**Kick-off: hand winch with brake, 454 kg**

Boatyards and trailer builders who buy our davits want a hand-cranked wire rope winch to go with them. One person lifts a boat or an engine and may let go of the crank at any moment. We expect to sell 3,000 a year.

What it must do:
- Pull 4,450 N on the first rope layer without yielding. The rope leads to the front, anywhere from level to 70° up.
- At that load, need no more than 160 N at the grip to raise and 110 N to start lowering.
- Take in at least 40 mm of rope per crank turn.
- Hold the load whenever the crank is let go, raising or lowering. The crank may run back 30° at most. Holding torque is to be at least 1.5 times the load's torque.
- Lower the full load 3 m in one go, then hold it.
- Store 15 m of 4.8 mm rope. Customers buy rope separately, with a 12.5 mm swaged ball or a plain cut end; both must fit.

Where it goes:
- Our davit pads have four holes for 3/8 in or M10 bolts, 25 mm apart across the winch and 100 mm apart along the rope.
- The crank must swing within a 320 mm radius. For light loads it should shorten to 100 mm or less, and it must come off without tools.
- It stands outdoors in the rain all year.
- One person holds it up while bolting it on: 7.5 kg at most.

Cost: €80 for parts and assembly.

We have our own machining, welding, sheet and press shops, and an assembly bench. Regular suppliers do castings, forgings, mouldings, powder metal, extrusions, springs, gear cutting, heat treatment and plating. Stock fasteners and bearings come from the usual dealers.

**Design reasoning**

### What the rope asks of the crank

I take a 38 mm barrel. The first layer of 4.8 mm rope then pulls at 21.4 mm radius: 4,450 N × 21.4 mm = 95 Nm. One barrel turn takes in 134 mm.

A 320 mm swing leaves about 300 mm for the grip's radius.

| Layout | At the brief's limits | Result |
|---|---|---|
| Crank on the drum | 95 Nm / 0.30 m = 317 N | too heavy |
| Self-locking worm | under 50% efficient; 40 mm per turn needs 28 Nm ideal, over 57 Nm real, 189 N | too heavy |
| Spur gears, ratchet, release lever | force is fine, but with the pawl lifted the load drives the crank | unsafe lowering |
| Spur gears, brake closed by the load | force is fine, holds both ways | chosen |

40 and 14 teeth of module 3 give 2.86:1, so 47 mm of rope per turn. The load puts 33 Nm on the crank shaft. With 10% lost in gears and bushes, raising takes 37 Nm, or 125 N at a 297 mm crank.

### A brake that the load closes

The brake sits on the crank shaft, where torque is about a third of the drum's. A ratchet wheel lies between two friction discs. On one side is a flange pinned to the shaft; on the other, a drive nut that the crank turns. Raising screws the nut tight. When the hand lets go, a pawl stops the ratchet and the load tightens the thread. Turning back eases the nut, and the discs slip until the shaft catches up.

Fifteen ratchet teeth give 24° between catches. Twelve would use up the whole 30°.

The thread is 1 in Acme, 6 per inch. I assume friction of 0.35 at the discs and 0.1 in the greased thread. Counted over their whole faces, the discs act at 20.7 mm mean radius.

| Thread | Start lowering | Holding torque / load torque |
|---|---|---|
| One start | 106 N | 1.59 |
| Two starts | 90 N | 1.48 |

Two starts just miss the holding reserve. Reaching 1.5 that way needs 22.1 mm mean radius, so discs of about 56 mm, which would overhang the ratchet's 53 mm tooth roots. I take one start. It is also what sets the crank's length: at 272 mm it would need 116 N to start lowering. The clamp still builds up down to a disc friction of about 0.09 (thread arm 1.89 mm / 20.7 mm).

After a rated lift the clamp is 37 Nm / 9.13 mm = 4.05 kN, or 4.0 MPa on the discs where the ratchet's face backs them. They slip at 2 × 0.35 × 20.7 mm × 4.05 kN = 59 Nm, and I size the holding path for that.

A pin across the nut runs in a wide shaft groove. It stops the unloaded nut after 45° of backing off. Closing, the nut has 4.5 mm of travel, more than both 2 mm discs together, so wear never leaves it short.

### Bringing the holding force back to the frame

The pawl takes 59 Nm / 28.5 mm = 2.07 kN. It pivots in a housing that rides on the nut. The housing's slotted arm reaches over a stand-off on the drum's axle bolt, 81 mm away, and leaves 730 N there. The housing can therefore follow the nut as the discs wear, and needs no fixing of its own.

The pawl's spacer overhangs its 6 mm deep socket: 2.07 kN × 11.7 mm = 24 Nm, or 201 MPa in the spacer without help from its screw. I make it of alloy steel, to leave a reserve for the shock when the pawl catches.

### Fitting 15 m of rope between the walls

The flanges stand 43.5 mm apart, which gives nine wraps a layer. Seven layers hold 14.1 m and eight hold 17.2 m, out to 57 mm radius. Flanges of 130 and 132 mm leave a rim above that. Their edges turn outward for stiffness. The gear-side rim is 9 mm high, not 13, because a full one would run into the pinion.

Behind the far flange are 13.6 mm to the wall, so a 12.5 mm ball passes. A plain end goes under a clamp there.

The pad bolts come up between the flanges, within reach of a spanner.

### One bent plate for a frame

A cast iron frame with 8 mm walls would add about 0.6 kg, most of the mass we have spare, and a pattern. A U of 5 mm plate needs two bends. Its bearing holes are reamed in line after bending, since they set the gear centres.

### A crank that slides and comes off

The arm slides through a block on the nut's hexagon, and a thumbscrew clamps it. Its edge lies in a groove across the hexagon's corners and keeps the block on. Slide a notch in the arm to that place and the crank pulls off.

### Materials and processes at 3,000 a year

| Pieces | Material | Process and what it asks |
|---|---|---|
| Frame, brake cover | S355 | laser; frame bent at 9 mm inside radius |
| Drum flanges | S355 | drawn; generous corners, slots pierced afterwards |
| Gear guard, rope clamp | DC01 | guard drawn, clamp laser cut and bent |
| Barrel, drum spacer | S355 | turned from tube |
| Drum gear, pinion | C45 | hobbed, teeth induction-hardened; room for the hob to run out |
| Shaft, drive nut | C45 | turned; shaft ground |
| Brake bolt, pawl spacer | 42CrMo4 | turned; a relief at the end of the bolt's thread |
| Ratchet, pawl | 16MnCr5 | laser cut, case-hardened, ground |
| Friction discs | phenolic laminate | routed from 2 mm sheet |
| Brake housing | cast iron | sand cast; 2° draft, 5 mm walls |
| Crank block | sintered steel | pressed; arm slot broached |
| Crank arm | C45 | sawn from flat bar |
| Stand-off, grip spindle | 11SMnPb30, S355 | turned |
| Grip | bakelite | moulded |
| Pawl spring | 301 spring steel | coiled |

Bought: bushes, circlips, pins, screws, nuts and washers, nearly all in stock inch sizes, and two weatherproof labels, which the model leaves out. The ratchet's and the housing's bushes run dry, because oil would reach the discs; the housing's is cut from 1 in to 7/8 in long. Two 3/16 in cross pins carry the shaft's torque, which avoids splines: 59 Nm / 15.8 mm = 3.7 kN per shear plane, 210 MPa.

### Order of assembly

1. Weld flanges and gear to the barrel, harden the teeth, plate, press in the bushes. Add rope clamp, spacer and guard.
2. Pin the brake bolt to the shaft. Stack disc, ratchet, disc and nut; drive in the stop pin.
3. Put the stack in the housing and fit its circlip, then spacer, spring, pawl and cover.
4. Press the bushes into the frame. Pass the shaft through frame and pinion, pin the pinion, fit the circlip.
5. Set in the drum, then stand-off, washer, axle bolt and nut.
6. Rivet the grip's spindle to the arm. Fit block, arm, tail pin and thumbscrew. Stick the labels on frame and housing.

### Check against the brief

| Target | Verdict |
|---|---|
| 4,450 N without yielding | To be tested. The shaft sees about 275 MPa at the pinion pin's hole (59 Nm, with 40 Nm of bending from the teeth and a 180 N hand load). The base plate is the doubt: at 70° up it bends between walls and pad bolts. I must work out that stress before release, and thicken or rib the plate if it would yield |
| Raise with 160 N | Met by calculation: 125 N |
| Start lowering with 110 N | 106 N calculated; depends on friction, to be tested |
| 40 mm per turn | Met: 47 mm on the first layer, more on later ones |
| Run back 30° | Met: about 26° with the play at pawl and stand-off |
| Holding 1.5 times | Not shown yet: 1.59 calculated; the load itself is held down to a disc friction of about 0.09. The reserve and the lowering force both pass narrowly on assumed friction, and must be measured with new and with worn discs. The holding path sees 37 Nm × 1.59 = 59 Nm on the first layer, and would see 59 Nm × 30.9 / 21.4 = 85 Nm with the full load on the third |
| Lower 3 m, then hold | **Missed** at 4,450 N: 3 m of rope reaches the third layer, where 95 Nm / 30.9 mm allows 3.1 kN. Gears, shaft, pins and brake must be sized for 4,450 N × 30.9 mm = 138 Nm, at a cost in mass and money; the buyer must say whether grip forces 44% above the first layer's will do there. With all 15 m wound on, the eighth layer pulls at 54.7 mm and 138 Nm allows only 2.5 kN, so a label on the frame gives the pull for each layer; its figures wait for the drive. The brake's heat, 13 kJ at full load, is to be tested |
| 15 m of rope, both ends | Met: 17.2 m; 13 mm ball hole and a clamp |
| Pad holes | Met: 25 × 100 mm |
| 320 mm swing | Met: 314 mm at the arm's corner |
| Shortens to 100 mm, comes off | Met: 65 mm with the arm still locking the block; it comes off at 52 mm, without tools |
| 7.5 kg | 6.5 kg as drawn; the drive for 138 Nm has 1.0 kg to grow in, to be checked |
| Outdoors | Zinc plate on most steel pieces; to be tested. Brake bolt, ratchet and pawl are only blackened and need a finish that withstands rain |
| €80 | Not costed; the sum is due before release, with seals and the larger drive in it. The bent frame, cross pins, sand casting and stock bushes serve it |

Weak spots, all still open:
- Nothing is sealed, and oil on the discs can take their friction below 0.09 and let the load run away. The housing's own bush runs dry, and a label on the housing forbids oiling. The housing must still be sealed, and the thread's grease needs a seal of its own, since it lies next to a disc. A full-load test after long use must show that the discs stayed dry; the seals add drag and cost.
- Tooth flanks see an estimated 1,200 MPa, and would see 1,440 MPa with the full load on the third layer. The gears for 138 Nm must be sized for flank life too; wear is to be tested.
- The crank swings well below the base, so the winch must sit at the edge of its pad. The buyer must say whether the davit pads allow that.

The model that follows has neither the seals nor the drive for 138 Nm yet. I hold its release for both: oily discs or a drive overloaded on the third layer can drop a boat.

design.py (build123d, millimetres) builds the pieces and their assembly, and ends with product, the parts list, where each made piece names the folder of its shop programs. Its other words: bodies: what moves as one, the first standing still; joins: how the copies of a body hold; joints: a tree, each at 0 in the pose drawn; after: joints that move first; holds_by: the pair that keeps a setting, or hand, or load; stops: copies that meet at the end of a range; loops: pins that close a linkage; couples: gears, screws, belts and cables; followers: pushed along until they touch; springs: their two ends; order: each copy with the way it comes from, and how far; show: about six seconds of the product at work; stands: false if it is held, hung or bolted down; mounted: what a wall, door or bench holds; comes_out: pulls right out; along: threaded on before the wire is fixed; carries: the load of its use; yearly: how many are made in a year; spec: the ratings, loads, sizes and flows of such a product; lead: screwed in along its way. Part 1 of 2:

FILE: design.py
"""Spur-gear hand winch, 454 kg, with a screw-and-disc load brake and a sliding crank."""

from math import acos, asin, atan2, cos, degrees, hypot, pi, radians, sin, sqrt, tan

from build123d import *


# Inch threads (major diameter, pitch) and their hexagons
UNC_1_4, UNC_5_16, UNC_3_8 = (IN / 4, IN / 20), (5 / 16 * IN, IN / 18), (3 / 8 * IN, IN / 16)
AF_1_4, AF_3_8, HEAD_H = 7 / 16 * IN, 9 / 16 * IN, 6
CLAMP_NUT_H, JAM_NUT_H, NYLON_H = 4, 5.6, 1.6
BOLT_HOLE, EDGE = 10, 0.4  # clears 3/8 in; chamfer on small turned edges
RUN, END_PLAY = 0.06, 0.3  # running play, float along a shaft
PRESS, LARGE_PRESS = 0.002 * IN, 0.003 * IN  # inch bushes are sold this much over size, inside and out

# Frame. Names that end in _X are places along the shafts.
WALL, FRAME_L, FRAME_H, FRAME_BEND = 5, 130, 94, 9
SPACER_L, GUARD_T = 82.2, 1
INNER_X = (SPACER_L + GUARD_T) / 2
OUTER_X = INNER_X + WALL
AXLE_INSET = 13  # from the walls' front and top edges
AXLE_Z = FRAME_H - AXLE_INSET
NOTCH_W, NOTCH_DEPTH, TOP_NOTCH_Y, REAR_NOTCH_Z = 7, 5, 104, 82
AXLE_HOLE, SPACER_BORE = 9.6, 0.385 * IN  # close on the axle bolt, since they set the gears' centres
FOOT_HOLE, FOOT_ROWS, FOOT_PITCH = 10.5, 25, 100  # four 3/8 in or M10 foundation bolts with washers, in reach between the drum's flanges

# Gears, 40 : 14 = 2.86, with induction-hardened teeth
MODULE, GEAR_TEETH, PINION_TEETH, SHIFT, BACKLASH, PRESSURE_ANGLE = 3, 40, 14, 0.3, 0.25, 20
CENTRES, SLOPE = MODULE * (GEAR_TEETH + PINION_TEETH) / 2, -22.5
INPUT_Y, INPUT_Z = AXLE_INSET + CENTRES * cos(radians(SLOPE)), AXLE_Z + CENTRES * sin(radians(SLOPE))
GEAR_X, GEAR_T, GEAR_BORE, GEAR_BEVEL = 30, 8, 30, 3.5
PINION_X, PINION_HUB_D, PINION_HUB_L, PINION_FACE, PINION_FILLET = 18.5, 27, 11, 9, 0.8
PINION_RECESS_D, PINION_RECESS = 23, 5.7  # the end of the bush lies in it

# Input shaft and its 5/8 x 7/8 in bronze bushes
BORE, BUSH_D = 5 / 8 * IN, 7 / 8 * IN
BUSH_L, BUSH_FLANGE_D, BUSH_FLANGE_T, DRUM_BUSH_L = 5 / 8 * IN, 9 / 8 * IN, IN / 8, 3 / 4 * IN
SHAFT_D, SHAFT_X, SHAFT_L, PIN_D = BORE - RUN, -55, 192, 3 / 16 * IN
SHAFT_FLOAT = 0.4  # each way, between the circlip and the brake bolt
SHOULDER_X = OUTER_X + BUSH_FLANGE_T + SHAFT_FLOAT
SHAFT_GROOVE, SHAFT_RING_T = 14.9, 0.9  # 5/8 in external ring

# Drum and guard
FAR_X, NEAR_X = -25.5, 18  # the faces that hold the rope; a 12.5 swaged ball, or the clamp on a 3/16 in rope, passes between flange and wall
FLANGE_D, FLANGE_T, FLANGE_DEPTH, FLANGE_CORNER, FLANGE_FLARE = 132, 2.5, 13, 7.5, 12
NEAR_RIM = 9  # trimmed shorter, to clear the pinion
BARREL_D, COLLAR_BEND = 38, 4
BARREL_X, BARREL_END_X, COLLAR_L, WELD_BEVEL = -40.3, 39.3, 6.5, 1.5
SPIGOT_D = BARREL_D - 2 * FLANGE_T
BALL_HOLE, BALL_AT, ROPE_SLOT_W, ROPE_SLOT_L, ROPE_SLOT_ANGLE = 13, 46, 7, 29, 137
CLAMP_AT, CLAMP_ANGLE, CLAMP_HOLE, DRUM_TURN = 35.5, -90, 6.8, 112
CLAMP_W, CLAMP_L, CLAMP_T, CLAMP_H, CLAMP_BEND = 21, 16, 1.5, 4.3, 1.2
GUARD_D, GUARD_DEPTH, GUARD_CORNER, GUARD_FLARE = 141, 23, 6.5, 2
PINION_GAP, PINION_GAP_AT = 48, 54  # the guard is notched for the pinion
DIMPLE_AT, DIMPLE_L, DIMPLE_R, DIMPLE_H, DIMPLE_WINDOW, DIMPLE_GAP = 38, 9, 4, 2.8, 10, 0.4
STANDOFF_D, STANDOFF_L, WASHER_D, WASHER_T, AXLE_BOLT_L = 14.2, 30.8, 3 / 4 * IN, IN / 8, 5.5 * IN

# Brake stack
DISC_D, DISC_BORE, DISC_T, BRAKE_FLANGE_T, LONG_PIN_AT, JOURNAL_D = 2 * IN, 32.1, 2, 12, 4.2, 5 / 4 * IN
RATCHET_D, RATCHET_ROOT, RATCHET_T, RATCHET_TEETH = 61, 53, 9.7, 15
RATCHET_BORE, RATCHET_BUSH_L = 45 / 32 * IN, 3 / 8 * IN  # the bush runs dry, and is shorter than the wheel
TOOTH_LAND, TOOTH_HOOK, PAWL_RAKE = 3, 2, 12  # degrees; hook and rake make the load draw the pawl in
DISC_X = SHOULDER_X + BRAKE_FLANGE_T
RATCHET_X = DISC_X + DISC_T
NUT_X = RATCHET_X + RATCHET_T + DISC_T
WEAR = 2 * DISC_T + 0.5  # nothing but the stack stops the nut: it is free to close past the whole thickness of both discs

# Brake thread: 1-6 Acme with one start, greased. Its lead angle of 3.3 degrees holds from a disc friction of 0.09; two starts would hold too little in reserve
ACME_D, ACME_PITCH, ACME_STARTS, ACME_ANGLE, ACME_PLAY = IN, IN / 6, 1, 29, 0.1
ACME_LEAD, ACME_MEAN = ACME_STARTS * ACME_PITCH, ACME_D - ACME_PITCH / 2
BOLT_ROOT, BOLT_NECK, NUT_CORE_D, NUT_ROOT, NUT_RELIEF_D, NUT_BORE = 20.7, 20.4, 21.4, 25.6, 26, 16.3
ACME_L, ACME_LEAD_IN, RELIEF = 20, 2.5, 7
JOURNAL_END_X = NUT_X + 1
BOLT_THREAD_X = JOURNAL_END_X + RELIEF
NUT_RECESS_D, NUT_RECESS = JOURNAL_D + 0.5, JOURNAL_END_X - NUT_X + WEAR  # takes the journal's end, and traps the thread's grease
NUT_CORE_L = NUT_RECESS + ACME_L + RELIEF

# The stop pin crosses the nut's hub and lies in a wide groove of the shaft. With no load the nut backs off by RELEASE, until the pin
# meets the groove's outer side and takes the shaft along. It is driven right through to change the discs
RELEASE, STOP_X, STOP_D, STOP_L, STOP_TURN, STOP_GROOVE, PIN_CHAMFER = 45, 114.5, IN / 4, 11 / 8 * IN, 30, 11.2, 0.5
STOP_OFF = STOP_GROOVE / 2 + END_PLAY + STOP_D / 2
STOP_TOUCH = sqrt((STOP_D / 2) ** 2 - (STOP_OFF - SHAFT_D / 2) ** 2)  # along the shaft, from the pin's axis to where the groove's edge meets it
STOP_GROOVE_X, STOP_GROOVE_W = STOP_X - STOP_TOUCH - WEAR, WEAR + 2 * STOP_TOUCH + ACME_LEAD * RELEASE / 360

# Drive nut
HUB_D, HUB_END_X, HUB_GROOVE, HUB_RING_T = 7 / 4 * IN, 120, 41.9, 1.6  # 1 3/4 in external ring
HEX_AF, HEX_CORNERS, HEX_END_X, HEX_GROOVE = 9 / 8 * IN, 32.4, 150, 28
NUT_FLANGE_T, NUT_BUSH_D, NUT_BUSH_L, NUT_SEAT_L = 6.5, 3 / 4 * IN, IN, 27

# Brake housing: heights from its open back, distances from the shaft toward the drum's axle
HOUSING_X, HOUSING_R, HOUSING_H, HOUSING_WALL, DRAFT = 57, 44.5, 33, 5, 2
NOSE_AT, NOSE_R, TIP_AT, TIP_R, LEVER_H, FOOT_H, FOOT_L = 36, 30, 84.5, 14.5, 17, 8.5, 6
SLOT_AT, SLOT_W, SLOT_L, BOSS_R, BOSS_H = 81.5, 15.5, 6, 30, 50
ARROW_R, ARROW_FROM, ARROW_TO, ARROW_H = 36, 112, 78, 0.8  # cast on: the way to raise
HOUSING_BORE, HOUSING_BUSH_L, STOCK, GATE_H, GATE_FLAT = 31 / 16 * IN, 7 / 8 * IN, 2, 7, 1  # this bush runs dry too
ROOM_R, ROOM_NOSE_R, REBATE, REBATE_W, COVER_T, COVER_HOLE = 39.5, 24, 5.5, 1.2, 2, 53
HUB_RING_GAP = 0.8
HUB_RING_X = HOUSING_X + BOSS_H + HUB_RING_GAP
SOLE_X = OUTER_X + WEAR - HUB_RING_GAP  # the foot is milled short of the wall, so that the housing can follow the nut
THRUST_D, THRUST_X = 49, HOUSING_X + BOSS_H - HOUSING_BUSH_L - END_PLAY  # a collar on the nut; the housing's bush lies between it and the circlip

# Pawl and its spring
PAWL_AT, PAWL_T, PAWL_EYE_R, PAWL_BORE, PAWL_ROOM, PAWL_BOSS_R = 42, 10, 9.5, 12.8, 17, 9
PAWL_SOCKET_D, PAWL_SOCKET, PAWL_SPACER_EDGE = IN / 2, 6, 0.25  # the spacer stands in a bored socket of the housing, which takes the pawl's moment
PAWL_SCREW_L, LOCK_WASHER_D, LOCK_WASHER_T = 1.5 * IN, 17.3, 2.4
PAWL_X = HOUSING_X + REBATE + END_PLAY
BITE_R = (RATCHET_D + RATCHET_ROOT) / 4
PAWL_ANGLE, PAWL_L = degrees(asin(BITE_R / PAWL_AT)), sqrt(PAWL_AT**2 - BITE_R**2)  # tangent to the teeth
WIRE, COIL_R, COIL_PITCH, COILS, HOOK_AT, HOOK_L, HOOK_R = 1.2, 7.7, 1.4, 3, 15, 5, 2
WALL_LEG, LEG_ANGLE, PRELOAD = 26.6, 56, 35  # the leg bears on the wall, wound up by the preload

# Crank
CRANK_ANGLE, BLOCK_BEVEL = 47.5, 1
BLOCK_X, BLOCK_T, BLOCK_R, BLOCK_FLAT, BLOCK_HOLE, BLOCK_HOLES_AT = 127, 21, 29.5, 43, 11, (22.5, 9.5)
ARM_X, ARM_W, ARM_T, ARM_EDGE, SLIDE_PLAY = 133, 3 / 4 * IN, IN / 4, 14.4, 0.25
ARM_TAIL, ARM_TOP, GRIP_AT = -37, 312, 296
ARM_FLOAT = 0.5  # to each side in the groove of the hexagon, with the block pushed home
ARM_NOTCH_AT, ARM_NOTCH_L, ARM_NOTCH_DEPTH = 250, 14, 2.3  # opposite the hexagon, a notch lets the crank come off
ARM_MID, ARM_MID_X = ARM_EDGE + ARM_W / 2, ARM_X + ARM_T / 2
TAIL_PIN_D, TAIL_PIN_L = 4, 18
TAIL_PIN_AT = -BLOCK_R - TAIL_PIN_D / 2
THUMB_L, THUMB_W, THUMB_H, THUMB_T, THUMB_TURN = 3 / 4 * IN, 29, 11, 3, 42
GRIP_L, GRIP_ROOT_D, GRIP_D, GRIP_END_D, GRIP_RING_AT, GRIP_RING_R = 111, 20.5, 28.5, 24.5, 84, 1
SPINDLE_D, SPINDLE_HEAD_D, SPINDLE_HEAD_T, GRIP_PLAY = 12.5, 17, 4, 0.3
RIVET_D, RIVET_HEAD_D, RIVET_HEAD_T = 10, 14, 2
SPINDLE_L = GRIP_L + END_PLAY

UP = (Align.CENTER, Align.CENTER, Align.MIN)
DOWN = (Align.CENTER, Align.CENTER, Align.MAX)


def polar(r, angle):
    return r * cos(radians(angle)), r * sin(radians(angle))


def turned(*points):
    """A solid of revolution about z through (radius, z) corners."""
    with BuildPart() as body:
        with BuildSketch(Plane.XZ):
            Polygon(*points, align=None)
        revolve(axis=Axis.Z)
    return body.part


def sleeve(outside, bore, length, edge=0):
    with BuildPart() as tube:
        Cylinder(outside / 2, length, align=UP)
        if edge:
            chamfer(tube.edges().filter_by(GeomType.CIRCLE), edge)
        Hole(bore / 2)
    return tube.part


def teardrop(big, at, small):
    """The outline round a circle at the origin and a smaller one at x = -at."""
    flank = 90 + degrees(asin((big - small) / at))
    (ax, ay), (bx, by) = polar(big, flank), polar(small, flank)
    with BuildSketch() as outline:
        with BuildLine():
            ThreePointArc((ax, -ay), (big, 0), (ax, ay))
            Line((ax, ay), (bx - at, by))
            ThreePointArc((bx - at, by), (-at - small, 0), (bx - at, -by))
            Line((bx - at, -by), (ax, -ay))
        make_face()
    return outline.sketch


def tip_radius(teeth, shift):
    return MODULE * (teeth / 2 + 1 + shift)


def gear_outline(teeth, shift):
    """Involute teeth, the first one on +x."""
    alpha, pitch, tip = radians(PRESSURE_ANGLE), MODULE * teeth / 2, tip_radius(teeth, shift)
    base, root = pitch * cos(alpha), tip - 2.25 * MODULE
    half = (MODULE * (pi / 2 + 2 * shift * tan(alpha)) - BACKLASH) / (2 * pitch) + tan(alpha) - alpha
    flank = [(r, degrees(half - tan(acos(base / r)) + acos(base / r))) for r in (base + (tip - base) * (k / 5) ** 2 for k in range(6))]
    with BuildSketch() as outline:
        with BuildLine():
            for middle in (360 / teeth * k for k in range(teeth)):
                for side in (-1, 1):
                    Spline([polar(r, middle + side * a) for r, a in flank])
                    Line(polar(root, middle + side * flank[0][1]), polar(base, middle + side * flank[0][1]))
                RadiusArc(polar(tip, middle - flank[-1][1]), polar(tip, middle + flank[-1][1]), -tip)
                RadiusArc(polar(root, middle + flank[0][1]), polar(root, middle + 360 / teeth - flank[0][1]), -root)
        make_face()
    return outline.sketch


def wall_outline():
    """A side wall: x along the frame, y up."""
    with BuildSketch() as wall:
        Rectangle(FRAME_L, FRAME_H, align=Align.MIN)
        with Locations(Location((TOP_NOTCH_Y, FRAME_H), 90), (FRAME_L, REAR_NOTCH_Z)):
            SlotOverall(2 * NOTCH_DEPTH, NOTCH_W, mode=Mode.SUBTRACT)
    return wall.sketch


WALL_HOLES = (((AXLE_INSET, AXLE_Z), AXLE_HOLE), ((INPUT_Y, INPUT_Z), BUSH_D))
FOOT_HOLES = [Pos((FAR_X + NEAR_X) / 2, FRAME_L / 2) * place for place in GridLocations(FOOT_ROWS, FOOT_PITCH, 2, 2)]


def make_frame():
    with BuildPart() as frame:
        with BuildSketch(Plane.XZ):
            with Locations((0, FRAME_H)):
                RectangleRounded(2 * OUTER_X, 2 * FRAME_H, FRAME_BEND + WALL)
                RectangleRounded(2 * INNER_X, 2 * (FRAME_H - WALL), FRAME_BEND, mode=Mode.SUBTRACT)
        extrude(amount=-FRAME_L)
        with BuildSketch(Plane.YZ):
            add(wall_outline())
            for centre, diameter in WALL_HOLES:
                with Locations(centre):
                    Circle(diameter / 2, mode=Mode.SUBTRACT)
        extrude(amount=OUTER_X + 1, both=True, mode=Mode.INTERSECT)
        with Locations(FOOT_HOLES):
            Hole(FOOT_HOLE / 2)
    return frame.part


def flange_section(depth=FLANGE_DEPTH, collar=COLLAR_L):
    """Half a drum flange: the rope lies at z < 0, round the collar; the rim turns away from it."""
    flare = tan(radians(FLANGE_FLARE))
    corner = FLANGE_D / 2 - FLANGE_DEPTH * flare
    with BuildSketch(Plane.XZ) as section:
        with BuildLine():
            FilletPolyline((BARREL_D / 2, -collar), (BARREL_D / 2, 0), (corner, 0), (corner + depth * flare, depth), radius=[COLLAR_BEND, FLANGE_CORNER])
            offset(amount=FLANGE_T, side=Side.LEFT)
        make_face()
    return section.sketch


def make_drum_flange(rim=NEAR_RIM):
    with BuildPart() as flange:
        revolve(flange_section().face(), Axis.Z)
        split(bisect_by=Plane.XY.offset(rim), keep=Keep.BOTTOM)
    return flange.part


def make_anchor_flange():
    with BuildPart() as flange:
        add(make_drum_flange(FLANGE_DEPTH))
        with BuildSketch():
            with Locations((BALL_AT, 0)):  # a swaged ball goes through here, and the rope slides down a slot
                Circle(BALL_HOLE / 2)
                for angle in (ROPE_SLOT_ANGLE, -ROPE_SLOT_ANGLE):
                    with Locations(polar(ROPE_SLOT_L / 2, angle)):
                        SlotCenterToCenter(ROPE_SLOT_L, ROPE_SLOT_W, angle)
            with Locations(polar(CLAMP_AT, CLAMP_ANGLE)):
                Rectangle(CLAMP_HOLE, CLAMP_HOLE)  # neck of the carriage bolt
        extrude(amount=FLANGE_T, mode=Mode.SUBTRACT)
    return flange.part


def barrel_profile():
    """Spigots for the two collars, bevelled for their welds, and a seat for the gear."""
    far, near = FAR_X + COLLAR_L, NEAR_X - COLLAR_L
    spigot, barrel, seat = SPIGOT_D / 2 - 0.1, BARREL_D / 2, GEAR_BORE / 2 - 0.05
    return [(spigot - 0.5, BARREL_X), (spigot, BARREL_X + 0.5), (spigot, far), (barrel - WELD_BEVEL, far), (barrel, far + WELD_BEVEL),
            (barrel, near - WELD_BEVEL), (barrel - WELD_BEVEL, near), (spigot, near), (spigot, GEAR_X),
            (seat, GEAR_X), (seat, BARREL_END_X - 0.5), (seat - 0.5, BARREL_END_X)]


def make_drum_barrel():
    return turned((BUSH_D / 2, BARREL_X), *barrel_profile(), (BUSH_D / 2, BARREL_END_X))


def make_drum_gear():
    with BuildPart() as gear:
        extrude(gear_outline(GEAR_TEETH, -SHIFT), GEAR_T)
        with Locations((0, 0, GEAR_T)):  # bevelled for its weld
            CounterSinkHole(GEAR_BORE / 2, GEAR_BORE / 2 + GEAR_BEVEL, counter_sink_angle=90)
    return gear.part


def make_rope_clamp():
    with BuildPart() as clamp:
        with BuildSketch(Plane.XZ):
            RectangleRounded(CLAMP_W, 2 * CLAMP_H, CLAMP_BEND + CLAMP_T)
            RectangleRounded(CLAMP_W - 2 * CLAMP_T, 2 * (CLAMP_H - CLAMP_T), CLAMP_BEND, mode=Mode.SUBTRACT)
            split(bisect_by=Plane.ZX)
        extrude(amount=CLAMP_L / 2, both=True)
        Hole(CLAMP_HOLE / 2)
    return clamp.part


def make_drum_spacer():
    return sleeve(SHAFT_D, SPACER_BORE, SPACER_L, EDGE)


def make_standoff():
    return sleeve(STANDOFF_D, BOLT_HOLE, STANDOFF_L, EDGE)


# The guard's +x points to the pinion; each dimple's +x leads off the wall's edge.
DIMPLES = [Rot(0, 0, -SLOPE) * place for place in (Location((DIMPLE_AT, AXLE_INSET + DIMPLE_GAP), 90), Location((-AXLE_INSET - DIMPLE_GAP, -DIMPLE_AT), 180))]


def guard_form(inset, depth=GUARD_DEPTH):
    """The solid inside the guard's outer face (inset 0) or its inner face (inset GUARD_T)."""
    flare = tan(radians(GUARD_FLARE))
    top = GUARD_D / 2 - GUARD_DEPTH * flare - inset
    with BuildPart() as form:
        add(turned((0, -inset), (top + inset * flare, -inset), (top + depth * flare, -depth), (0, -depth)))
        fillet(form.edges().sort_by(Axis.Z)[-1], GUARD_CORNER - inset)
        with BuildPart(mode=Mode.PRIVATE) as bead:
            with BuildSketch():
                with Locations((DIMPLE_L / 2 - 1, 0)):
                    SlotCenterToCenter(DIMPLE_L + 2, 2 * (DIMPLE_R - inset))
                split(bisect_by=Plane.ZX)
            revolve(axis=Axis.X)
        with Locations([place * Pos(0, 0, DIMPLE_H - DIMPLE_R) for place in DIMPLES]):
            add(bead.part)
    return form.part


def make_gear_guard():
    with BuildPart() as guard:
        add(guard_form(0))
        add(guard_form(GUARD_T), mode=Mode.SUBTRACT)
        with BuildSketch():
            Circle(BOLT_HOLE / 2)
            with Locations((PINION_GAP_AT, 0)):
                Rectangle(GUARD_D / 2, PINION_GAP, align=(Align.MIN, Align.CENTER))
            with Locations(DIMPLES):  # cuts each dimple off square where it faces the wall
                Rectangle(DIMPLE_WINDOW, DIMPLE_WINDOW, align=(Align.MAX, Align.CENTER))
        extrude(amount=GUARD_DEPTH + 1, both=True, mode=Mode.SUBTRACT)
    return guard.part


SHAFT_PINS = (PINION_X + PINION_HUB_L / 2 - SHAFT_X, SHOULDER_X + LONG_PIN_AT - SHAFT_X)
# Grooves (diameter, z, width) for the circlip and the stop pin
SHAFT_GROOVES = ((SHAFT_GROOVE, -SHOULDER_X - SHAFT_RING_T - 0.1 - SHAFT_X, SHAFT_RING_T + 0.1), (STOP_GROOVE, STOP_GROOVE_X - SHAFT_X, STOP_GROOVE_W))


def make_input_shaft():
    with BuildPart() as shaft:
        Cylinder(SHAFT_D / 2, SHAFT_L, align=UP)
        chamfer(shaft.edges().filter_by(GeomType.CIRCLE), 2 * EDGE)
        for diameter, z, width in SHAFT_GROOVES:
            with Locations((0, 0, z)):
                add(sleeve(BUSH_D, diameter, width), mode=Mode.SUBTRACT)
        with Locations([Pos(0, 0, z) * Rot(90, 0, 0) for z in SHAFT_PINS]):
            Hole(PIN_D / 2)
    return shaft.part


def make_pinion():
    with BuildPart() as pinion:
        with BuildSketch(Plane.XY.offset(PINION_HUB_L)):
            add(gear_outline(PINION_TEETH, SHIFT))
        extrude(amount=PINION_FACE)
        Cylinder(PINION_HUB_D / 2, PINION_HUB_L, align=UP)
        with Locations((0, 0, PINION_HUB_L + PINION_FACE)):
            CounterBoreHole(BORE / 2, PINION_RECESS_D / 2, PINION_RECESS)
        shoulder, floor = pinion.faces().filter_by(Plane.XY).sort_by(Axis.Z)[1:3]
        fillet(shoulder.inner_wires()[0].edges() + floor.outer_wire().edges(), PINION_FILLET)
        with Locations(Pos(0, 0, PINION_HUB_L / 2) * Rot(90, 0, 0)):
            Hole(PIN_D / 2)
    return pinion.part


def acme_width(diameter, root):
    """The width at that diameter of the thread's groove, which narrows toward its root."""
    inward = 1 if root < ACME_MEAN else -1
    return ACME_PITCH / 2 + ACME_PLAY + inward * (diameter - ACME_MEAN) * tan(radians(ACME_ANGLE / 2))


def acme_thread(blank, root, crest):
    """The blank less the thread's groove, which crosses +x at z = 0."""
    mouth = crest + (0.4 if crest > root else -0.4)
    with BuildPart() as turn:
        with BuildSketch(Plane.XZ):
            Polygon(*[(d / 2, side * acme_width(d, root) / 2) for d, side in ((root, -1), (mouth, -1), (mouth, 1), (root, 1))], align=None)
        sweep(path=Helix(ACME_LEAD, ACME_LEAD, ACME_MEAN / 2, mode=Mode.PRIVATE), is_frenet=True)
    with BuildPart() as thread:
        add(blank)
        for k in range(-ACME_STARTS, round(ACME_L / ACME_PITCH) + 1):
            add(turn.part.moved(Pos(0, 0, k * ACME_PITCH)), mode=Mode.SUBTRACT)
    return thread.part


def brake_bolt_profile():
    """Pressure flange, and the journal that centres discs and ratchet."""
    flange, journal, end = DISC_D / 2, (JOURNAL_D - RUN) / 2, JOURNAL_END_X - SHOULDER_X
    return [(flange - 0.5, 0), (flange, 0.5), (flange, BRAKE_FLANGE_T), (journal, BRAKE_FLANGE_T), (journal, end - 0.5), (journal - 0.5, end)]


def make_brake_bolt():
    bore, crest, start = BORE / 2, ACME_D / 2, BOLT_THREAD_X - SHOULDER_X
    blank = turned((bore, 0), (crest, 0), (crest, ACME_L - ACME_LEAD_IN), (crest - ACME_LEAD_IN, ACME_L), (bore, ACME_L))
    with BuildPart() as bolt:
        add(turned((bore, 0), *brake_bolt_profile(), (BOLT_NECK / 2, start - RELIEF), (BOLT_NECK / 2, start), (bore, start)))
        with Locations((0, 0, start)):
            add(acme_thread(blank, BOLT_ROOT, ACME_D))
        with Locations(Pos(0, 0, LONG_PIN_AT) * Rot(90, 0, 0)):
            Hole(PIN_D / 2)
    return bolt.part


def make_friction_disc():
    return sleeve(DISC_D, DISC_BORE, DISC_T)


def make_ratchet_wheel():
    tooth = ((RATCHET_D / 2, -TOOTH_LAND), (RATCHET_D / 2, 0), (RATCHET_ROOT / 2, -TOOTH_HOOK))
    with BuildPart() as wheel:
        with BuildSketch() as outline:
            Polygon(*[polar(r, a + 360 / RATCHET_TEETH * k) for k in range(RATCHET_TEETH) for r, a in tooth], align=None)
            fillet([v for v in outline.vertices() if hypot(v.X, v.Y) < BITE_R], 0.6)
            Circle(RATCHET_BORE / 2, mode=Mode.SUBTRACT)
        extrude(amount=RATCHET_T)
    return wheel.part


def nut_profile():
    """Pressure flange, collar, hub, and the round that the hexagon is cut from; what stays of it stops the crank block."""
    flange, hub, corners, hub_end, end = DISC_D / 2, HUB_D / 2 - RUN, HEX_CORNERS / 2, HUB_END_X - NUT_X, HEX_END_X - NUT_X
    return [(flange, 0), (flange, NUT_FLANGE_T), (THRUST_D / 2, NUT_FLANGE_T), (THRUST_D / 2, THRUST_X - NUT_X), (hub, THRUST_X - NUT_X),
            (hub, hub_end - 1.5), (hub - 1.5, hub_end), (corners, hub_end), (corners, end - 1), (corners - 1.8, end)]


# Grooves (diameter, z, width) for the circlip, and for the edge of the arm, which keeps the crank on
NUT_GROOVES = ((HUB_GROOVE, HUB_RING_X - NUT_X, HUB_RING_T + 0.15), (HEX_GROOVE, ARM_X - ARM_FLOAT - NUT_X, ARM_T + 2 * ARM_FLOAT))
STOP = Rot(0, 0, STOP_TURN) * Pos(STOP_OFF, 0, 0) * Rot(90, 0, 0)


def make_drive_nut():
    end, core, relief, recess = HEX_END_X - NUT_X, NUT_CORE_D / 2, NUT_RELIEF_D / 2, NUT_RECESS_D / 2
    blank = turned((core + ACME_LEAD_IN, 0), (recess, 0), (recess, ACME_L), (core, ACME_L), (core, ACME_LEAD_IN))
    with BuildPart() as nut:
        add(turned(*nut_profile(), (NUT_BUSH_D / 2, end), (NUT_BUSH_D / 2, end - NUT_SEAT_L), (NUT_BORE / 2, end - NUT_SEAT_L - 0.5), (NUT_BORE / 2, NUT_CORE_L),
                   (relief, NUT_CORE_L), (relief, NUT_CORE_L - RELIEF), (recess, NUT_CORE_L - RELIEF), (recess, 0)))
        with BuildSketch(Plane.XY.offset(BLOCK_X - NUT_X)):
            Circle(HUB_D / 2)
            RegularPolygon(HEX_AF / 2, 6, major_radius=False, mode=Mode.SUBTRACT)
        extrude(amount=HEX_END_X - BLOCK_X, mode=Mode.SUBTRACT)
        for diameter, z, width in NUT_GROOVES:
            with Locations((0, 0, z)):
                add(sleeve(DISC_D, diameter, width), mode=Mode.SUBTRACT)
        with Locations(Pos(0, 0, STOP_X - NUT_X) * STOP):
            Hole(STOP_D / 2)
        with Locations((0, 0, NUT_RECESS)):
            add(acme_thread(blank, NUT_ROOT, NUT_CORE_D))
    return nut.part


def drafted(outline, height, draft=DRAFT):
    """Draws in by the draft on its way up or down from z = 0."""
    return Solid.extrude_taper(outline.face(), (0, 0, height), draft)


def housing_room():
    """What the core leaves for ratchet, pawl and hub, less the stock that is machined."""
    roof = HOUSING_H - HOUSING_WALL
    with BuildPart() as room:
        add(drafted(teardrop(ROOM_R, NOSE_AT, ROOM_NOSE_R), roof))
        with Locations((-PAWL_AT, 0, REBATE + PAWL_ROOM - STOCK)):
            Cone(PAWL_BOSS_R, PAWL_BOSS_R + 2, roof, align=UP, mode=Mode.SUBTRACT)
        fillet(room.edges().group_by(Axis.Z)[-1], 2.5)
        Cone(HOUSING_BORE / 2 - STOCK + 2, HOUSING_BORE / 2 - STOCK - 1, BOSS_H + 15, align=UP)
    return room.part


def housing_outside():
    """The body, its slotted lever and the boss, as they are cast."""
    boss = BOSS_H + STOCK - HOUSING_H
    with BuildPart() as step:  # the top of the body falls to the lever in an S
        Box(6 * HOUSING_R, 4 * HOUSING_R, LEVER_H, align=UP)
        add(drafted(teardrop(HOUSING_R + 5, NOSE_AT, NOSE_R), HOUSING_H - LEVER_H, 8).moved(Pos(0, 0, LEVER_H)))
        fillet(step.faces().filter_by(Plane.XY).sort_by(Axis.Z)[1].inner_wires()[0].edges(), 4)
        fillet(step.edges().group_by(Axis.Z)[-1], 6)
    with BuildSketch() as slot:  # takes the stand-off, which keeps the housing from turning
        with Locations((-SLOT_AT, 0)):
            SlotCenterToCenter(SLOT_L, SLOT_W)
    with BuildPart() as foot:
        Box(6 * HOUSING_R, 4 * HOUSING_R, 1, align=UP)
        with BuildSketch(mode=Mode.PRIVATE) as sole:
            with Locations((FOOT_L / 2 - TIP_AT, 0)):
                SlotCenterToCenter(FOOT_L, 2 * TIP_R - 0.2)
        add(drafted(sole.sketch, -FOOT_H))
        fillet(foot.faces().filter_by(Plane.XY).sort_by(Axis.Z)[1].inner_wires()[0].edges(), 2)
        fillet(foot.edges().group_by(Axis.Z)[0], 2)
        add(drafted(teardrop(HOUSING_R, TIP_AT, TIP_R), -FOOT_H - 1), mode=Mode.INTERSECT)
    with BuildPart() as casting:
        add(drafted(teardrop(HOUSING_R, TIP_AT, TIP_R), HOUSING_H + 1))
        add(step.part, mode=Mode.INTERSECT)
        sides = casting.faces().filter_by(lambda f: abs(f.normal_at().Z - sin(radians(DRAFT))) < 0.001)
        fillet(sides.edges().filter_by(lambda e: e.bounding_box().min.Z > 1), 3.5)
        with Locations((0, 0, HOUSING_H)):
            Cone(BOSS_R, BOSS_R - boss * tan(radians(DRAFT)), boss, align=UP)
        fillet(casting.faces().filter_by(Plane.XY).sort_by(Axis.Z)[-2].inner_wires()[0].edges(), 3)
        add(foot.part)
        add([drafted(slot.sketch, LEVER_H + 5, -4), drafted(slot.sketch, -FOOT_H, -DRAFT)], mode=Mode.SUBTRACT)
        with BuildSketch(Plane.XY.offset(HOUSING_H)):
            SlotArc(CenterArc((0, 0), ARROW_R, ARROW_TO, ARROW_FROM - ARROW_TO), 2.5)
            Polygon(polar(ARROW_R, ARROW_TO - 8), polar(ARROW_R + 2.8, ARROW_TO + 3), polar(ARROW_R - 2.8, ARROW_TO + 3), align=None)
        extrude(amount=ARROW_H)
    return casting.part


def cover_outline(play=0):
    return teardrop(ROOM_R + REBATE_W - play, NOSE_AT, ROOM_NOSE_R + REBATE_W - play)


def make_brake_housing():
    with BuildPart() as housing:
        add(housing_outside())
        add(housing_room(), mode=Mode.SUBTRACT)
        with Locations((HOUSING_R - GATE_FLAT, 0)):  # where the gate is milled off
            Box(10, HOUSING_R, GATE_H + 1, align=(Align.MIN, Align.CENTER, Align.MIN), mode=Mode.SUBTRACT)
        split(bisect_by=Plane.XY.offset(BOSS_H), keep=Keep.BOTTOM)
        split(bisect_by=Plane.XY.offset(SOLE_X - HOUSING_X))
        extrude(cover_outline(), REBATE, mode=Mode.SUBTRACT)
        Hole(HOUSING_BORE / 2)
        with Locations((-PAWL_AT, 0)):
            Cylinder(PAWL_BOSS_R + 2, REBATE + PAWL_ROOM, align=UP, mode=Mode.SUBTRACT)
            Cylinder(PAWL_SOCKET_D / 2, REBATE + PAWL_ROOM + PAWL_SOCKET, align=UP, mode=Mode.SUBTRACT)
            Hole(BOLT_HOLE / 2)
    return housing.part


def make_brake_cover():
    with BuildPart() as cover:
        extrude(cover_outline(0.3), COVER_T)
        Hole(COVER_HOLE / 2)
        with Locations((-PAWL_AT, 0)):
            Hole(BOLT_HOLE / 2)
    return cover.part


def make_pawl():
    """The pivot is the origin; the nose points along +x, the teeth pass under it on the -y side."""
    depth, nose, rake = (RATCHET_D - RATCHET_ROOT) / 2, PAWL_L - 0.3, tan(radians(PAWL_RAKE))
    with BuildPart() as pawl:
        with BuildSketch() as outline:
            with BuildLine():
                eye = CenterArc((0, 0), PAWL_EYE_R, 90, 235)
                Polyline(eye @ 1, (12, -1), (17, 0.8), (nose + depth * rake, 0.05 - depth / 2), (nose - depth / 2 * rake, depth), (HOOK_AT + 4, PAWL_EYE_R), eye @ 0)
            make_face()
            fillet(outline.vertices().filter_by(lambda v: 10 < v.X < nose - 1), 6)
            fillet(outline.vertices().filter_by(lambda v: v.X > nose - 1), 0.8)
            Circle(PAWL_BORE / 2, mode=Mode.SUBTRACT)
        extrude(amount=PAWL_T)
    return pawl.part


def make_pawl_spacer():
    return sleeve(PAWL_SOCKET_D - RUN, BOLT_HOLE, PAWL_ROOM + PAWL_SOCKET, PAWL_SPACER_EDGE)


# The spring winds anticlockwise down the spacer, from a leg on the housing's wall to a hook over the pawl's back.
HOOK_OFF = PAWL_EYE_R + WIRE / 2
HOOK_LEG = sqrt(HOOK_AT**2 + HOOK_OFF**2 - COIL_R**2)
COIL_FROM = LEG_ANGLE + 90
COIL_TO = PAWL_ANGLE + degrees(atan2(HOOK_OFF, HOOK_AT) - atan2(HOOK_LEG, COIL_R))
COIL_SWEEP = 360 * COILS + (COIL_TO - COIL_FROM) % 360
COIL_H = COIL_PITCH * COIL_SWEEP / 360
SPRING_X = PAWL_X + PAWL_T + WIRE / 2 + 0.1
LEG_TIP = Vector(*polar(COIL_R, COIL_FROM), COIL_H) + Vector(polar(WALL_LEG, LEG_ANGLE))
HOOK_TIP = Vector(HOOK_AT, HOOK_OFF, -HOOK_L).rotate(Axis.Z, PAWL_ANGLE)


def make_pawl_spring():
    with BuildLine() as path:
        coil = add(Helix(COIL_PITCH, COIL_H, COIL_R, lefthand=True, mode=Mode.PRIVATE).rotate(Axis.Z, COIL_TO)).edge()
        leg = Line(LEG_TIP, coil @ 1)
        hook = FilletPolyline(coil @ 0, (HOOK_TIP.X, HOOK_TIP.Y, 0), HOOK_TIP, radius=HOOK_R)
    with BuildPart() as spring:
        with BuildSketch(Plane(LEG_TIP, z_dir=leg % 0)):
            Circle(WIRE / 2)
        sweep(path=path.line, transition=Transition.TRANSFORMED)
    return spring.part


def block_outline():
    with BuildSketch() as outline:
        Circle(BLOCK_R)
        Rectangle(BLOCK_FLAT, 2 * BLOCK_R, align=(Align.MIN, Align.CENTER))
        fillet(outline.vertices().group_by(Axis.X)[-1], 4)
    return outline.sketch


def block_openings():
    with BuildSketch() as openings:
        RegularPolygon((HEX_AF + SLIDE_PLAY) / 2, 6, major_radius=False)
        with Locations((BLOCK_HOLES_AT[0], 0)), GridLocations(0, 2 * BLOCK_HOLES_AT[1], 1, 2):
            Circle(BLOCK_HOLE / 2)
    return openings.sketch


def block_pressing():
    with BuildPart() as block:
        extrude(block_outline(), BLOCK_T - BLOCK_BEVEL)
        with BuildSketch(Plane.XY.offset(BLOCK_T - BLOCK_BEVEL)):
            offset(block_outline(), -0.25)  # a land for the punch's rim
        extrude(amount=BLOCK_BEVEL, taper=50)
        extrude(block_openings(), BLOCK_T, mode=Mode.SUBTRACT)
    return block.part


def make_crank_block():
    with BuildPart() as block:
        add(block_pressing())
        with Locations((ARM_MID + SLIDE_PLAY / 2, 0, ARM_MID_X - BLOCK_X)):
            Box(ARM_W + SLIDE_PLAY, 2 * BLOCK_R, ARM_T + SLIDE_PLAY, mode=Mode.SUBTRACT)
        with Locations(Pos(ARM_EDGE + ARM_W, 0, ARM_MID_X - BLOCK_X) * Rot(0, 90, 0)):
            Cylinder(UNC_5_16[0] / 2, BLOCK_R, align=UP, mode=Mode.SUBTRACT)
    return block.part


def make_crank_arm():
    with BuildPart() as arm:
        with BuildSketch():
            with Locations((0, ARM_TAIL)):
                Rectangle(ARM_W, ARM_TOP - ARM_TAIL, align=(Align.CENTER, Align.MIN))
            with Locations((0, ARM_NOTCH_AT)), GridLocations(ARM_W, 0, 2, 1):
                Rectangle(2 * ARM_NOTCH_DEPTH, ARM_NOTCH_L, mode=Mode.SUBTRACT)
        extrude(amount=ARM_T)
        with Locations((0, GRIP_AT)):
            Hole(RIVET_D / 2 + 0.05)
        with Locations((0, TAIL_PIN_AT)):
            Hole(TAIL_PIN_D / 2)
    return arm.part


def grip_core(past=0):
    """The room for the spindle and its head, drafted from the root outward."""
    bore, head, seat = (SPINDLE_D + GRIP_PLAY) / 2, (SPINDLE_HEAD_D + GRIP_PLAY) / 2, GRIP_L - SPINDLE_HEAD_T - END_PLAY
    return turned((0, -past), (bore, -past), (bore, 0), (bore + seat * tan(radians(0.6)), seat), (head, seat), (head + 0.1, GRIP_L), (head + 0.1, GRIP_L + past + 1), (0, GRIP_L + past + 1))


def make_grip():
    with BuildPart() as grip:
        with BuildSketch(Plane.XZ) as section:
            with BuildLine():
                Polyline((GRIP_END_D / 2, GRIP_L), (0, GRIP_L), (0, 0), (GRIP_ROOT_D / 2, 0), (GRIP_D / 2, GRIP_RING_AT - GRIP_RING_R))
                SagittaArc((GRIP_D / 2, GRIP_RING_AT - GRIP_RING_R), (GRIP_D / 2, GRIP_RING_AT + GRIP_RING_R), -0.5)
                SagittaArc((GRIP_D / 2, GRIP_RING_AT + GRIP_RING_R), (GRIP_END_D / 2, GRIP_L), -0.4)
            make_face()
            fillet(section.vertices().group_by(Axis.Y)[-1].sort_by(Axis.X)[-1], 2)
        revolve(axis=Axis.Z)
        add(grip_core(1), mode=Mode.SUBTRACT)
    return grip.part


def spindle_profile():
    """From the shoulder on the arm to the head that keeps the grip on."""
    neck, head = SPINDLE_L - SPINDLE_HEAD_T, SPINDLE_HEAD_D / 2
    return [(RIVET_D / 2, 0), (SPINDLE_D / 2, 0), (SPINDLE_D / 2, neck), (head, neck), (head, SPINDLE_L - 0.5), (head - 0.5, SPINDLE_L), (0, SPINDLE_L)]


def make_grip_spindle():
    tail = -ARM_T - RIVET_HEAD_T
    return turned((0, tail), (RIVET_HEAD_D / 2 - 1.5, tail), (RIVET_HEAD_D / 2, -ARM_T - 0.5), (RIVET_HEAD_D / 2, -ARM_T), (RIVET_D / 2, -ARM_T), *spindle_profile())


# Bought parts
def hexagon(across, height):
    flats, corners, bevel = across / 2, across / sqrt(3), across / 20
    with BuildPart() as head:
        with BuildSketch():
            RegularPolygon(flats, 6, major_radius=False)
        extrude(amount=height)
        add(turned((0, 0), (flats - 0.2, 0), (corners + 0.1, bevel), (corners + 0.1, height - bevel), (flats - 0.2, height), (0, height)), mode=Mode.INTERSECT)
    return head.part


def make_hex_bolt(length):
    with BuildPart() as bolt:
        Cylinder(UNC_3_8[0] / 2, length, align=DOWN)
        chamfer(bolt.edges().sort_by(Axis.Z)[0], 1)
        add(hexagon(AF_3_8, HEAD_H))
    return bolt.part


def make_nut(thread, across, height, collar=0):
    with BuildPart() as nut:
        add(hexagon(across, height))
        if collar:  # holds the nylon ring
            Cylinder(across / 2 - 0.5, height + collar, align=UP)
        Hole(thread[0] / 2)
    return nut.part


def make_lock_washer():
    with BuildPart() as washer:
        add(sleeve(LOCK_WASHER_D, BOLT_HOLE, LOCK_WASHER_T, 0.3))
        with Locations(Location((LOCK_WASHER_D / 2, 0, LOCK_WASHER_T / 2), (30, 0, 0))):
            Box(LOCK_WASHER_D / 2, 0.5, 4 * LOCK_WASHER_T, mode=Mode.SUBTRACT)
    return washer.part


def make_carriage_bolt():
    with BuildPart() as bolt:
        with BuildSketch(Plane.XZ):
            Ellipse(7.5, 3.3, align=Align.CENTER)
            Rectangle(8, 4, align=Align.MIN, mode=Mode.INTERSECT)
        revolve(axis=Axis.Z)
        Box(UNC_1_4[0], UNC_1_4[0], IN / 8, align=DOWN)
        Cylinder(UNC_1_4[0] / 2 - 0.01, IN / 2, align=DOWN)
    return bolt.part


def make_thumbscrew():
    with BuildPart() as screw:
        Cylinder(UNC_5_16[0] / 2, THUMB_L, align=UP)
        chamfer(screw.edges().sort_by(Axis.Z)[0], 1.2)
        with BuildPart():
            with BuildSketch(Plane.XZ):
                with Locations((0, THUMB_L + THUMB_H / 2 - 2)):
                    SlotOverall(THUMB_W, THUMB_H)
            spade = extrude(amount=THUMB_T / 2, both=True)
            fillet(spade.faces().filter_by(Plane.XZ).edges(), 1.2)
    return screw.part


def make_bush(outside, bore, length, over=PRESS):
    return sleeve(outside + over, bore + over, length, 0.3)


def make_flanged_bush():
    with BuildPart() as bush:
        Cylinder((BUSH_D + PRESS) / 2, BUSH_L - BUSH_FLANGE_T, align=DOWN)
        Cylinder(BUSH_FLANGE_D / 2, BUSH_FLANGE_T, align=UP)
        Hole((BORE + PRESS) / 2)
    return bush.part


def make_spring_pin(diameter, length):
    with BuildPart() as pin:
        add(sleeve(diameter, 0.6 * diameter, length, PIN_CHAMFER))
        Box(0.15 * diameter, diameter, length, align=(Align.CENTER, Align.MAX, Align.MIN), mode=Mode.SUBTRACT)
    return pin.part


def make_grooved_pin(length):
    with BuildPart() as pin:
        Cylinder(PIN_D / 2, length)
        chamfer(pin.edges().filter_by(GeomType.CIRCLE), PIN_CHAMFER)
    return pin.part


def make_circlip(groove, thickness, width, lug, eye):
    """As it sits in its groove: widest opposite the gap, which is at -y between two plier holes."""
    inner, across = groove / 2, 1.4 * eye
    with BuildPart() as ring:
        with BuildSketch() as flat:
            with Locations((0, 0.2 * width)):
                Circle(inner + 0.8 * width)
            Rectangle(2 * across + 2 * eye, inner + lug, align=(Align.CENTER, Align.MAX))
            Circle(inner + lug - 0.1, mode=Mode.INTERSECT)
            Circle(inner, mode=Mode.SUBTRACT)
            Rectangle(2 * across - 2 * eye, groove, align=(Align.CENTER, Align.MAX), mode=Mode.SUBTRACT)
            fillet(flat.vertices(), 0.15 * width)
            with Locations((0, -sqrt((inner + lug - eye) ** 2 - across**2))), GridLocations(2 * across, 0, 2, 1):
                Circle(eye / 2, mode=Mode.SUBTRACT)
        extrude(amount=thickness)
    return ring.part


# Places. In each of these but THUMB z runs along the shafts, toward the crank.
AXLE = Plane((0, AXLE_INSET, AXLE_Z), x_dir=(0, 1, 0), z_dir=(1, 0, 0)).location
INPUT = AXLE * Rot(0, 0, SLOPE) * Pos(CENTRES, 0, 0)
CRANK_TURN = CRANK_ANGLE - 90 - SLOPE
SHAFT_TURN = (CRANK_TURN + 360 * (BOLT_THREAD_X - NUT_X - NUT_RECESS + ACME_PITCH / 2) / ACME_LEAD) % (360 / ACME_STARTS)  # the threads mesh with the brake shut
DRUM, SHAFT, CRANK = AXLE * Rot(0, 0, DRUM_TURN), INPUT * Rot(0, 0, SHAFT_TURN), INPUT * Rot(0, 0, CRANK_TURN)
PIVOT, ROPE_CLAMP = INPUT * Pos(-PAWL_AT, 0, 0), DRUM * Pos(polar(CLAMP_AT, -CLAMP_ANGLE))
GRIP = CRANK * Pos(ARM_MID, GRIP_AT, ARM_X + ARM_T)
THUMB = CRANK * Pos(ARM_EDGE + ARM_W, 0, ARM_MID_X) * Rot(0, 90, 0)
FLIP, ACROSS = Rot(180, 0, 0), Rot(-90, 0, 0)


def at(place, x, turn=0):
    return place * Pos(0, 0, x) * Rot(0, 0, turn)

if __name__ == "__main__":
    flanged_bush, drum_bush, disc = make_flanged_bush(), make_bush(BUSH_D, BORE, DRUM_BUSH_L), make_friction_disc()
    assembly = Compound(children=[
        Location() * make_frame(),  # Frame-1
        at(INPUT, OUTER_X) * flanged_bush,  # Shaft bush-1
        at(INPUT, -OUTER_X) * FLIP * flanged_bush,  # Shaft bush-2
        at(AXLE, -INNER_X) * make_drum_spacer(),  # Drum spacer-1
        at(AXLE, INNER_X, SLOPE) * make_gear_guard(),  # Gear guard-1
        at(AXLE, OUTER_X) * make_standoff(),  # Standoff-1
        at(AXLE, OUTER_X + STANDOFF_L) * sleeve(WASHER_D, BOLT_HOLE, WASHER_T, 0.3),  # Axle washer-1
        at(AXLE, OUTER_X + STANDOFF_L + WASHER_T, 10) * make_hex_bolt(AXLE_BOLT_L),  # Axle bolt-1
        at(AXLE, -OUTER_X) * FLIP * make_nut(UNC_3_8, AF_3_8, JAM_NUT_H, NYLON_H),  # Axle nut-1
        at(DRUM, 0) * make_drum_barrel(),  # Drum barrel-1
        at(DRUM, FAR_X) * FLIP * make_anchor_flange(),  # Anchor flange-1
        at(DRUM, NEAR_X) * make_drum_flange(),  # Drum flange-1
        at(AXLE, GEAR_X, SLOPE + (180 - SHAFT_TURN * PINION_TEETH) / GEAR_TEETH) * make_drum_gear(),  # Drum gear-1
        at(DRUM, END_PLAY - INNER_X) * drum_bush,  # Drum bush-1
        at(DRUM, INNER_X - GUARD_T - END_PLAY) * FLIP * drum_bush,  # Drum bush-2
        at(ROPE_CLAMP, FAR_X) * make_carriage_bolt(),  # Carriage bolt-1
        at(ROPE_CLAMP, FAR_X - FLANGE_T, 90) * FLIP * make_rope_clamp(),  # Rope clamp-1
        at(ROPE_CLAMP, FAR_X - FLANGE_T - CLAMP_H) * FLIP * make_nut(UNC_1_4, AF_1_4, CLAMP_NUT_H),  # Clamp nut-1
        at(SHAFT, SHAFT_X) * make_input_shaft(),  # Input shaft-1
        at(SHAFT, -SHOULDER_X) * FLIP * make_circlip(SHAFT_GROOVE, SHAFT_RING_T, 1.7, 2.8, 1.2),  # Shaft circlip-1
        at(SHAFT, PINION_X) * make_pinion(),  # Pinion-1
        at(SHAFT, SHAFT_X + SHAFT_PINS[0]) * ACROSS * make_grooved_pin(IN),  # Pinion pin-1
        at(SHAFT, SHOULDER_X) * make_brake_bolt(),  # Brake bolt-1
        at(SHAFT, SHAFT_X + SHAFT_PINS[1]) * ACROSS * make_grooved_pin(DISC_D),  # Brake pin-1
        *[at(INPUT, x) * disc for x in (DISC_X, NUT_X - DISC_T)],  # Friction disc
        at(INPUT, RATCHET_X, 90 + PAWL_ANGLE) * make_ratchet_wheel(),  # Ratchet wheel-1
        at(INPUT, RATCHET_X + (RATCHET_T - RATCHET_BUSH_L) / 2) * make_bush(RATCHET_BORE, JOURNAL_D, RATCHET_BUSH_L),  # Ratchet bush-1
        at(CRANK, NUT_X) * make_drive_nut(),  # Drive nut-1
        at(CRANK, HEX_END_X - NUT_BUSH_L) * make_bush(NUT_BUSH_D, BORE, NUT_BUSH_L),  # Nut bush-1
        at(CRANK, STOP_X) * STOP * Pos(0, 0, -STOP_L / 2) * Rot(0, 0, -90) * make_spring_pin(STOP_D, STOP_L),  # Stop pin-1
        at(CRANK, HUB_RING_X, -5) * make_circlip(HUB_GROOVE, HUB_RING_T, 4.5, 7, 3),  # Hub circlip-1
        at(INPUT, HOUSING_X) * make_brake_housing(),  # Brake housing-1
        at(INPUT, HOUSING_X + BOSS_H - HOUSING_BUSH_L) * make_bush(HOUSING_BORE, HUB_D, HOUSING_BUSH_L, LARGE_PRESS),  # Housing bush-1
        at(INPUT, HOUSING_X + REBATE - COVER_T) * make_brake_cover(),  # Brake cover-1
        at(PIVOT, HOUSING_X + REBATE) * make_pawl_spacer(),  # Pawl spacer-1
        at(PIVOT, PAWL_X, PAWL_ANGLE) * make_pawl(),  # Pawl-1
        at(PIVOT, SPRING_X) * make_pawl_spring(),  # Pawl spring-1
        at(PIVOT, HOUSING_X + REBATE - COVER_T, 30) * FLIP * make_hex_bolt(PAWL_SCREW_L),  # Pawl screw-1
        at(PIVOT, HOUSING_X + HOUSING_H) * make_lock_washer(),  # Lock washer-1
        at(PIVOT, HOUSING_X + HOUSING_H + LOCK_WASHER_T, 20) * make_nut(UNC_3_8, AF_3_8, JAM_NUT_H),  # Pawl nut-1
        at(CRANK, BLOCK_X) * make_crank_block(),  # Crank block-1
        at(CRANK, ARM_X) * Pos(ARM_MID, 0, 0) * make_crank_arm(),  # Crank arm-1
        at(CRANK, ARM_MID_X - TAIL_PIN_L / 2) * Pos(ARM_MID, TAIL_PIN_AT, 0) * Rot(0, 0, -90) * make_spring_pin(TAIL_PIN_D, TAIL_PIN_L),  # Tail pin-1
        at(THUMB, 0, 180 - THUMB_TURN) * make_thumbscrew(),  # Thumbscrew-1
        at(GRIP, 0) * make_grip_spindle(),  # Grip spindle-1
        at(GRIP, END_PLAY) * make_grip(),  # Grip-1
    ])


def point(place, x=0):
    return list(at(place, x).position)


def way(place, *vector):
    return list((place * Pos(*vector)).position - place.position)


def thread(size, male, start, end):
    return {"male": male, "d": size[0], "pitch": size[1], "from": [0, 0, start], "to": [0, 0, end]}


def made(folder, material, finish, **more):
    return {"folder": folder, "material": material, "finish": finish, **more}


def bought(name, material, finish, *threads):
    return {"bought": name, "material": material, "finish": finish, **({"threads": list(threads)} if threads else {})}


def put(name, source, travel):
    return {"put": [name], "from": source, "travel": travel}


S355, DC01, ALLOY_STEEL, CASE_STEEL = "structural steel S355", "steel DC01", "alloy steel 42CrMo4", "case-hardening steel 16MnCr5"
YELLOW, PALE = "#b5a765 yellow zinc steel", "#d6cdb0 yellow zinc steel"
STAINLESS, ZINC, BRONZE = ("stainless steel 304", "stainless steel"), ("steel, grade 5", "zinc steel"), ("sintered bronze, oil-soaked", "bronze")
NEAR, FAR, ALONG_ARM = [1, 0, 0], [-1, 0, 0], way(CRANK, 0, 1, 0)
REACH = GRIP_AT - BLOCK_R - (GRIP_ROOT_D + 1) / 2  # the arm slides in until the grip meets the block
RATED_PULL, ROPE_D, STEEPEST = 4450, 3 / 16 * IN, 70
DRUM_TORQUE = RATED_PULL * (BARREL_D + ROPE_D) / 2

product = {
    "name": "Hand winch with load brake",
    "yearly": 3000,
    "pieces": {
        "Frame": made("frame", S355, YELLOW),
        "Drum spacer": made("drum_spacer", S355, "zinc steel"),
        "Gear guard": made("gear_guard", DC01, YELLOW),
        "Standoff": made("standoff", "free-cutting steel 11SMnPb30", "zinc steel"),
        "Drum barrel": made("drum_barrel", S355, YELLOW),
        "Anchor flange": made("anchor_flange", S355, YELLOW),
        "Drum flange": made("drum_flange", S355, YELLOW),
        "Drum gear": made("drum_gear", "steel C45", YELLOW),
        "Rope clamp": made("rope_clamp", DC01, YELLOW),
        "Input shaft": made("input_shaft", "steel C45", "zinc steel"),
        "Pinion": made("pinion", "steel C45", YELLOW),
        "Brake bolt": made("brake_bolt", ALLOY_STEEL, "blackened steel"),
        "Friction disc": made("friction_disc", "phenolic laminate", "#4a3a2c plastic"),
        "Ratchet wheel": made("ratchet_wheel", CASE_STEEL, "blackened steel"),
        "Drive nut": made("drive_nut", "steel C45", YELLOW),
        "Brake housing": made("brake_housing", "cast iron", "#bfa868 yellow zinc steel"),
        "Brake cover": made("brake_cover", S355, YELLOW),
        "Pawl spacer": made("pawl_spacer", ALLOY_STEEL, "zinc steel"),
        "Pawl": made("pawl", CASE_STEEL, "blackened steel"),
        "Pawl spring": made("pawl_spring", "stainless spring steel 301", "stainless steel", flexible=True),
        "Crank block": made("crank_block", "sintered steel", PALE),
        "Crank arm": made("crank_arm", "steel C45", PALE),
        "Grip spindle": made("grip_spindle", S355, PALE, set=True),
        "Grip": made("grip", "bakelite", "black plastic"),
        "Shaft bush": bought("flanged sintered bush 5/8 x 7/8 x 5/8 in", *BRONZE),
        "Drum bush": bought("sintered bush 5/8 x 7/8 x 3/4 in", *BRONZE),
        "Ratchet bush": bought("wrapped composite bush 1 1/4 x 1 13/32 x 3/8 in, dry running", "steel, lined with bronze and PTFE", "steel"),
        "Nut bush": bought("sintered bush 5/8 x 3/4 x 1 in", *BRONZE),
        "Housing bush": bought("wrapped composite bush 1 3/4 x 1 15/16 x 1 in, dry running, cut to 7/8 in", "steel, lined with bronze and PTFE", "steel"),
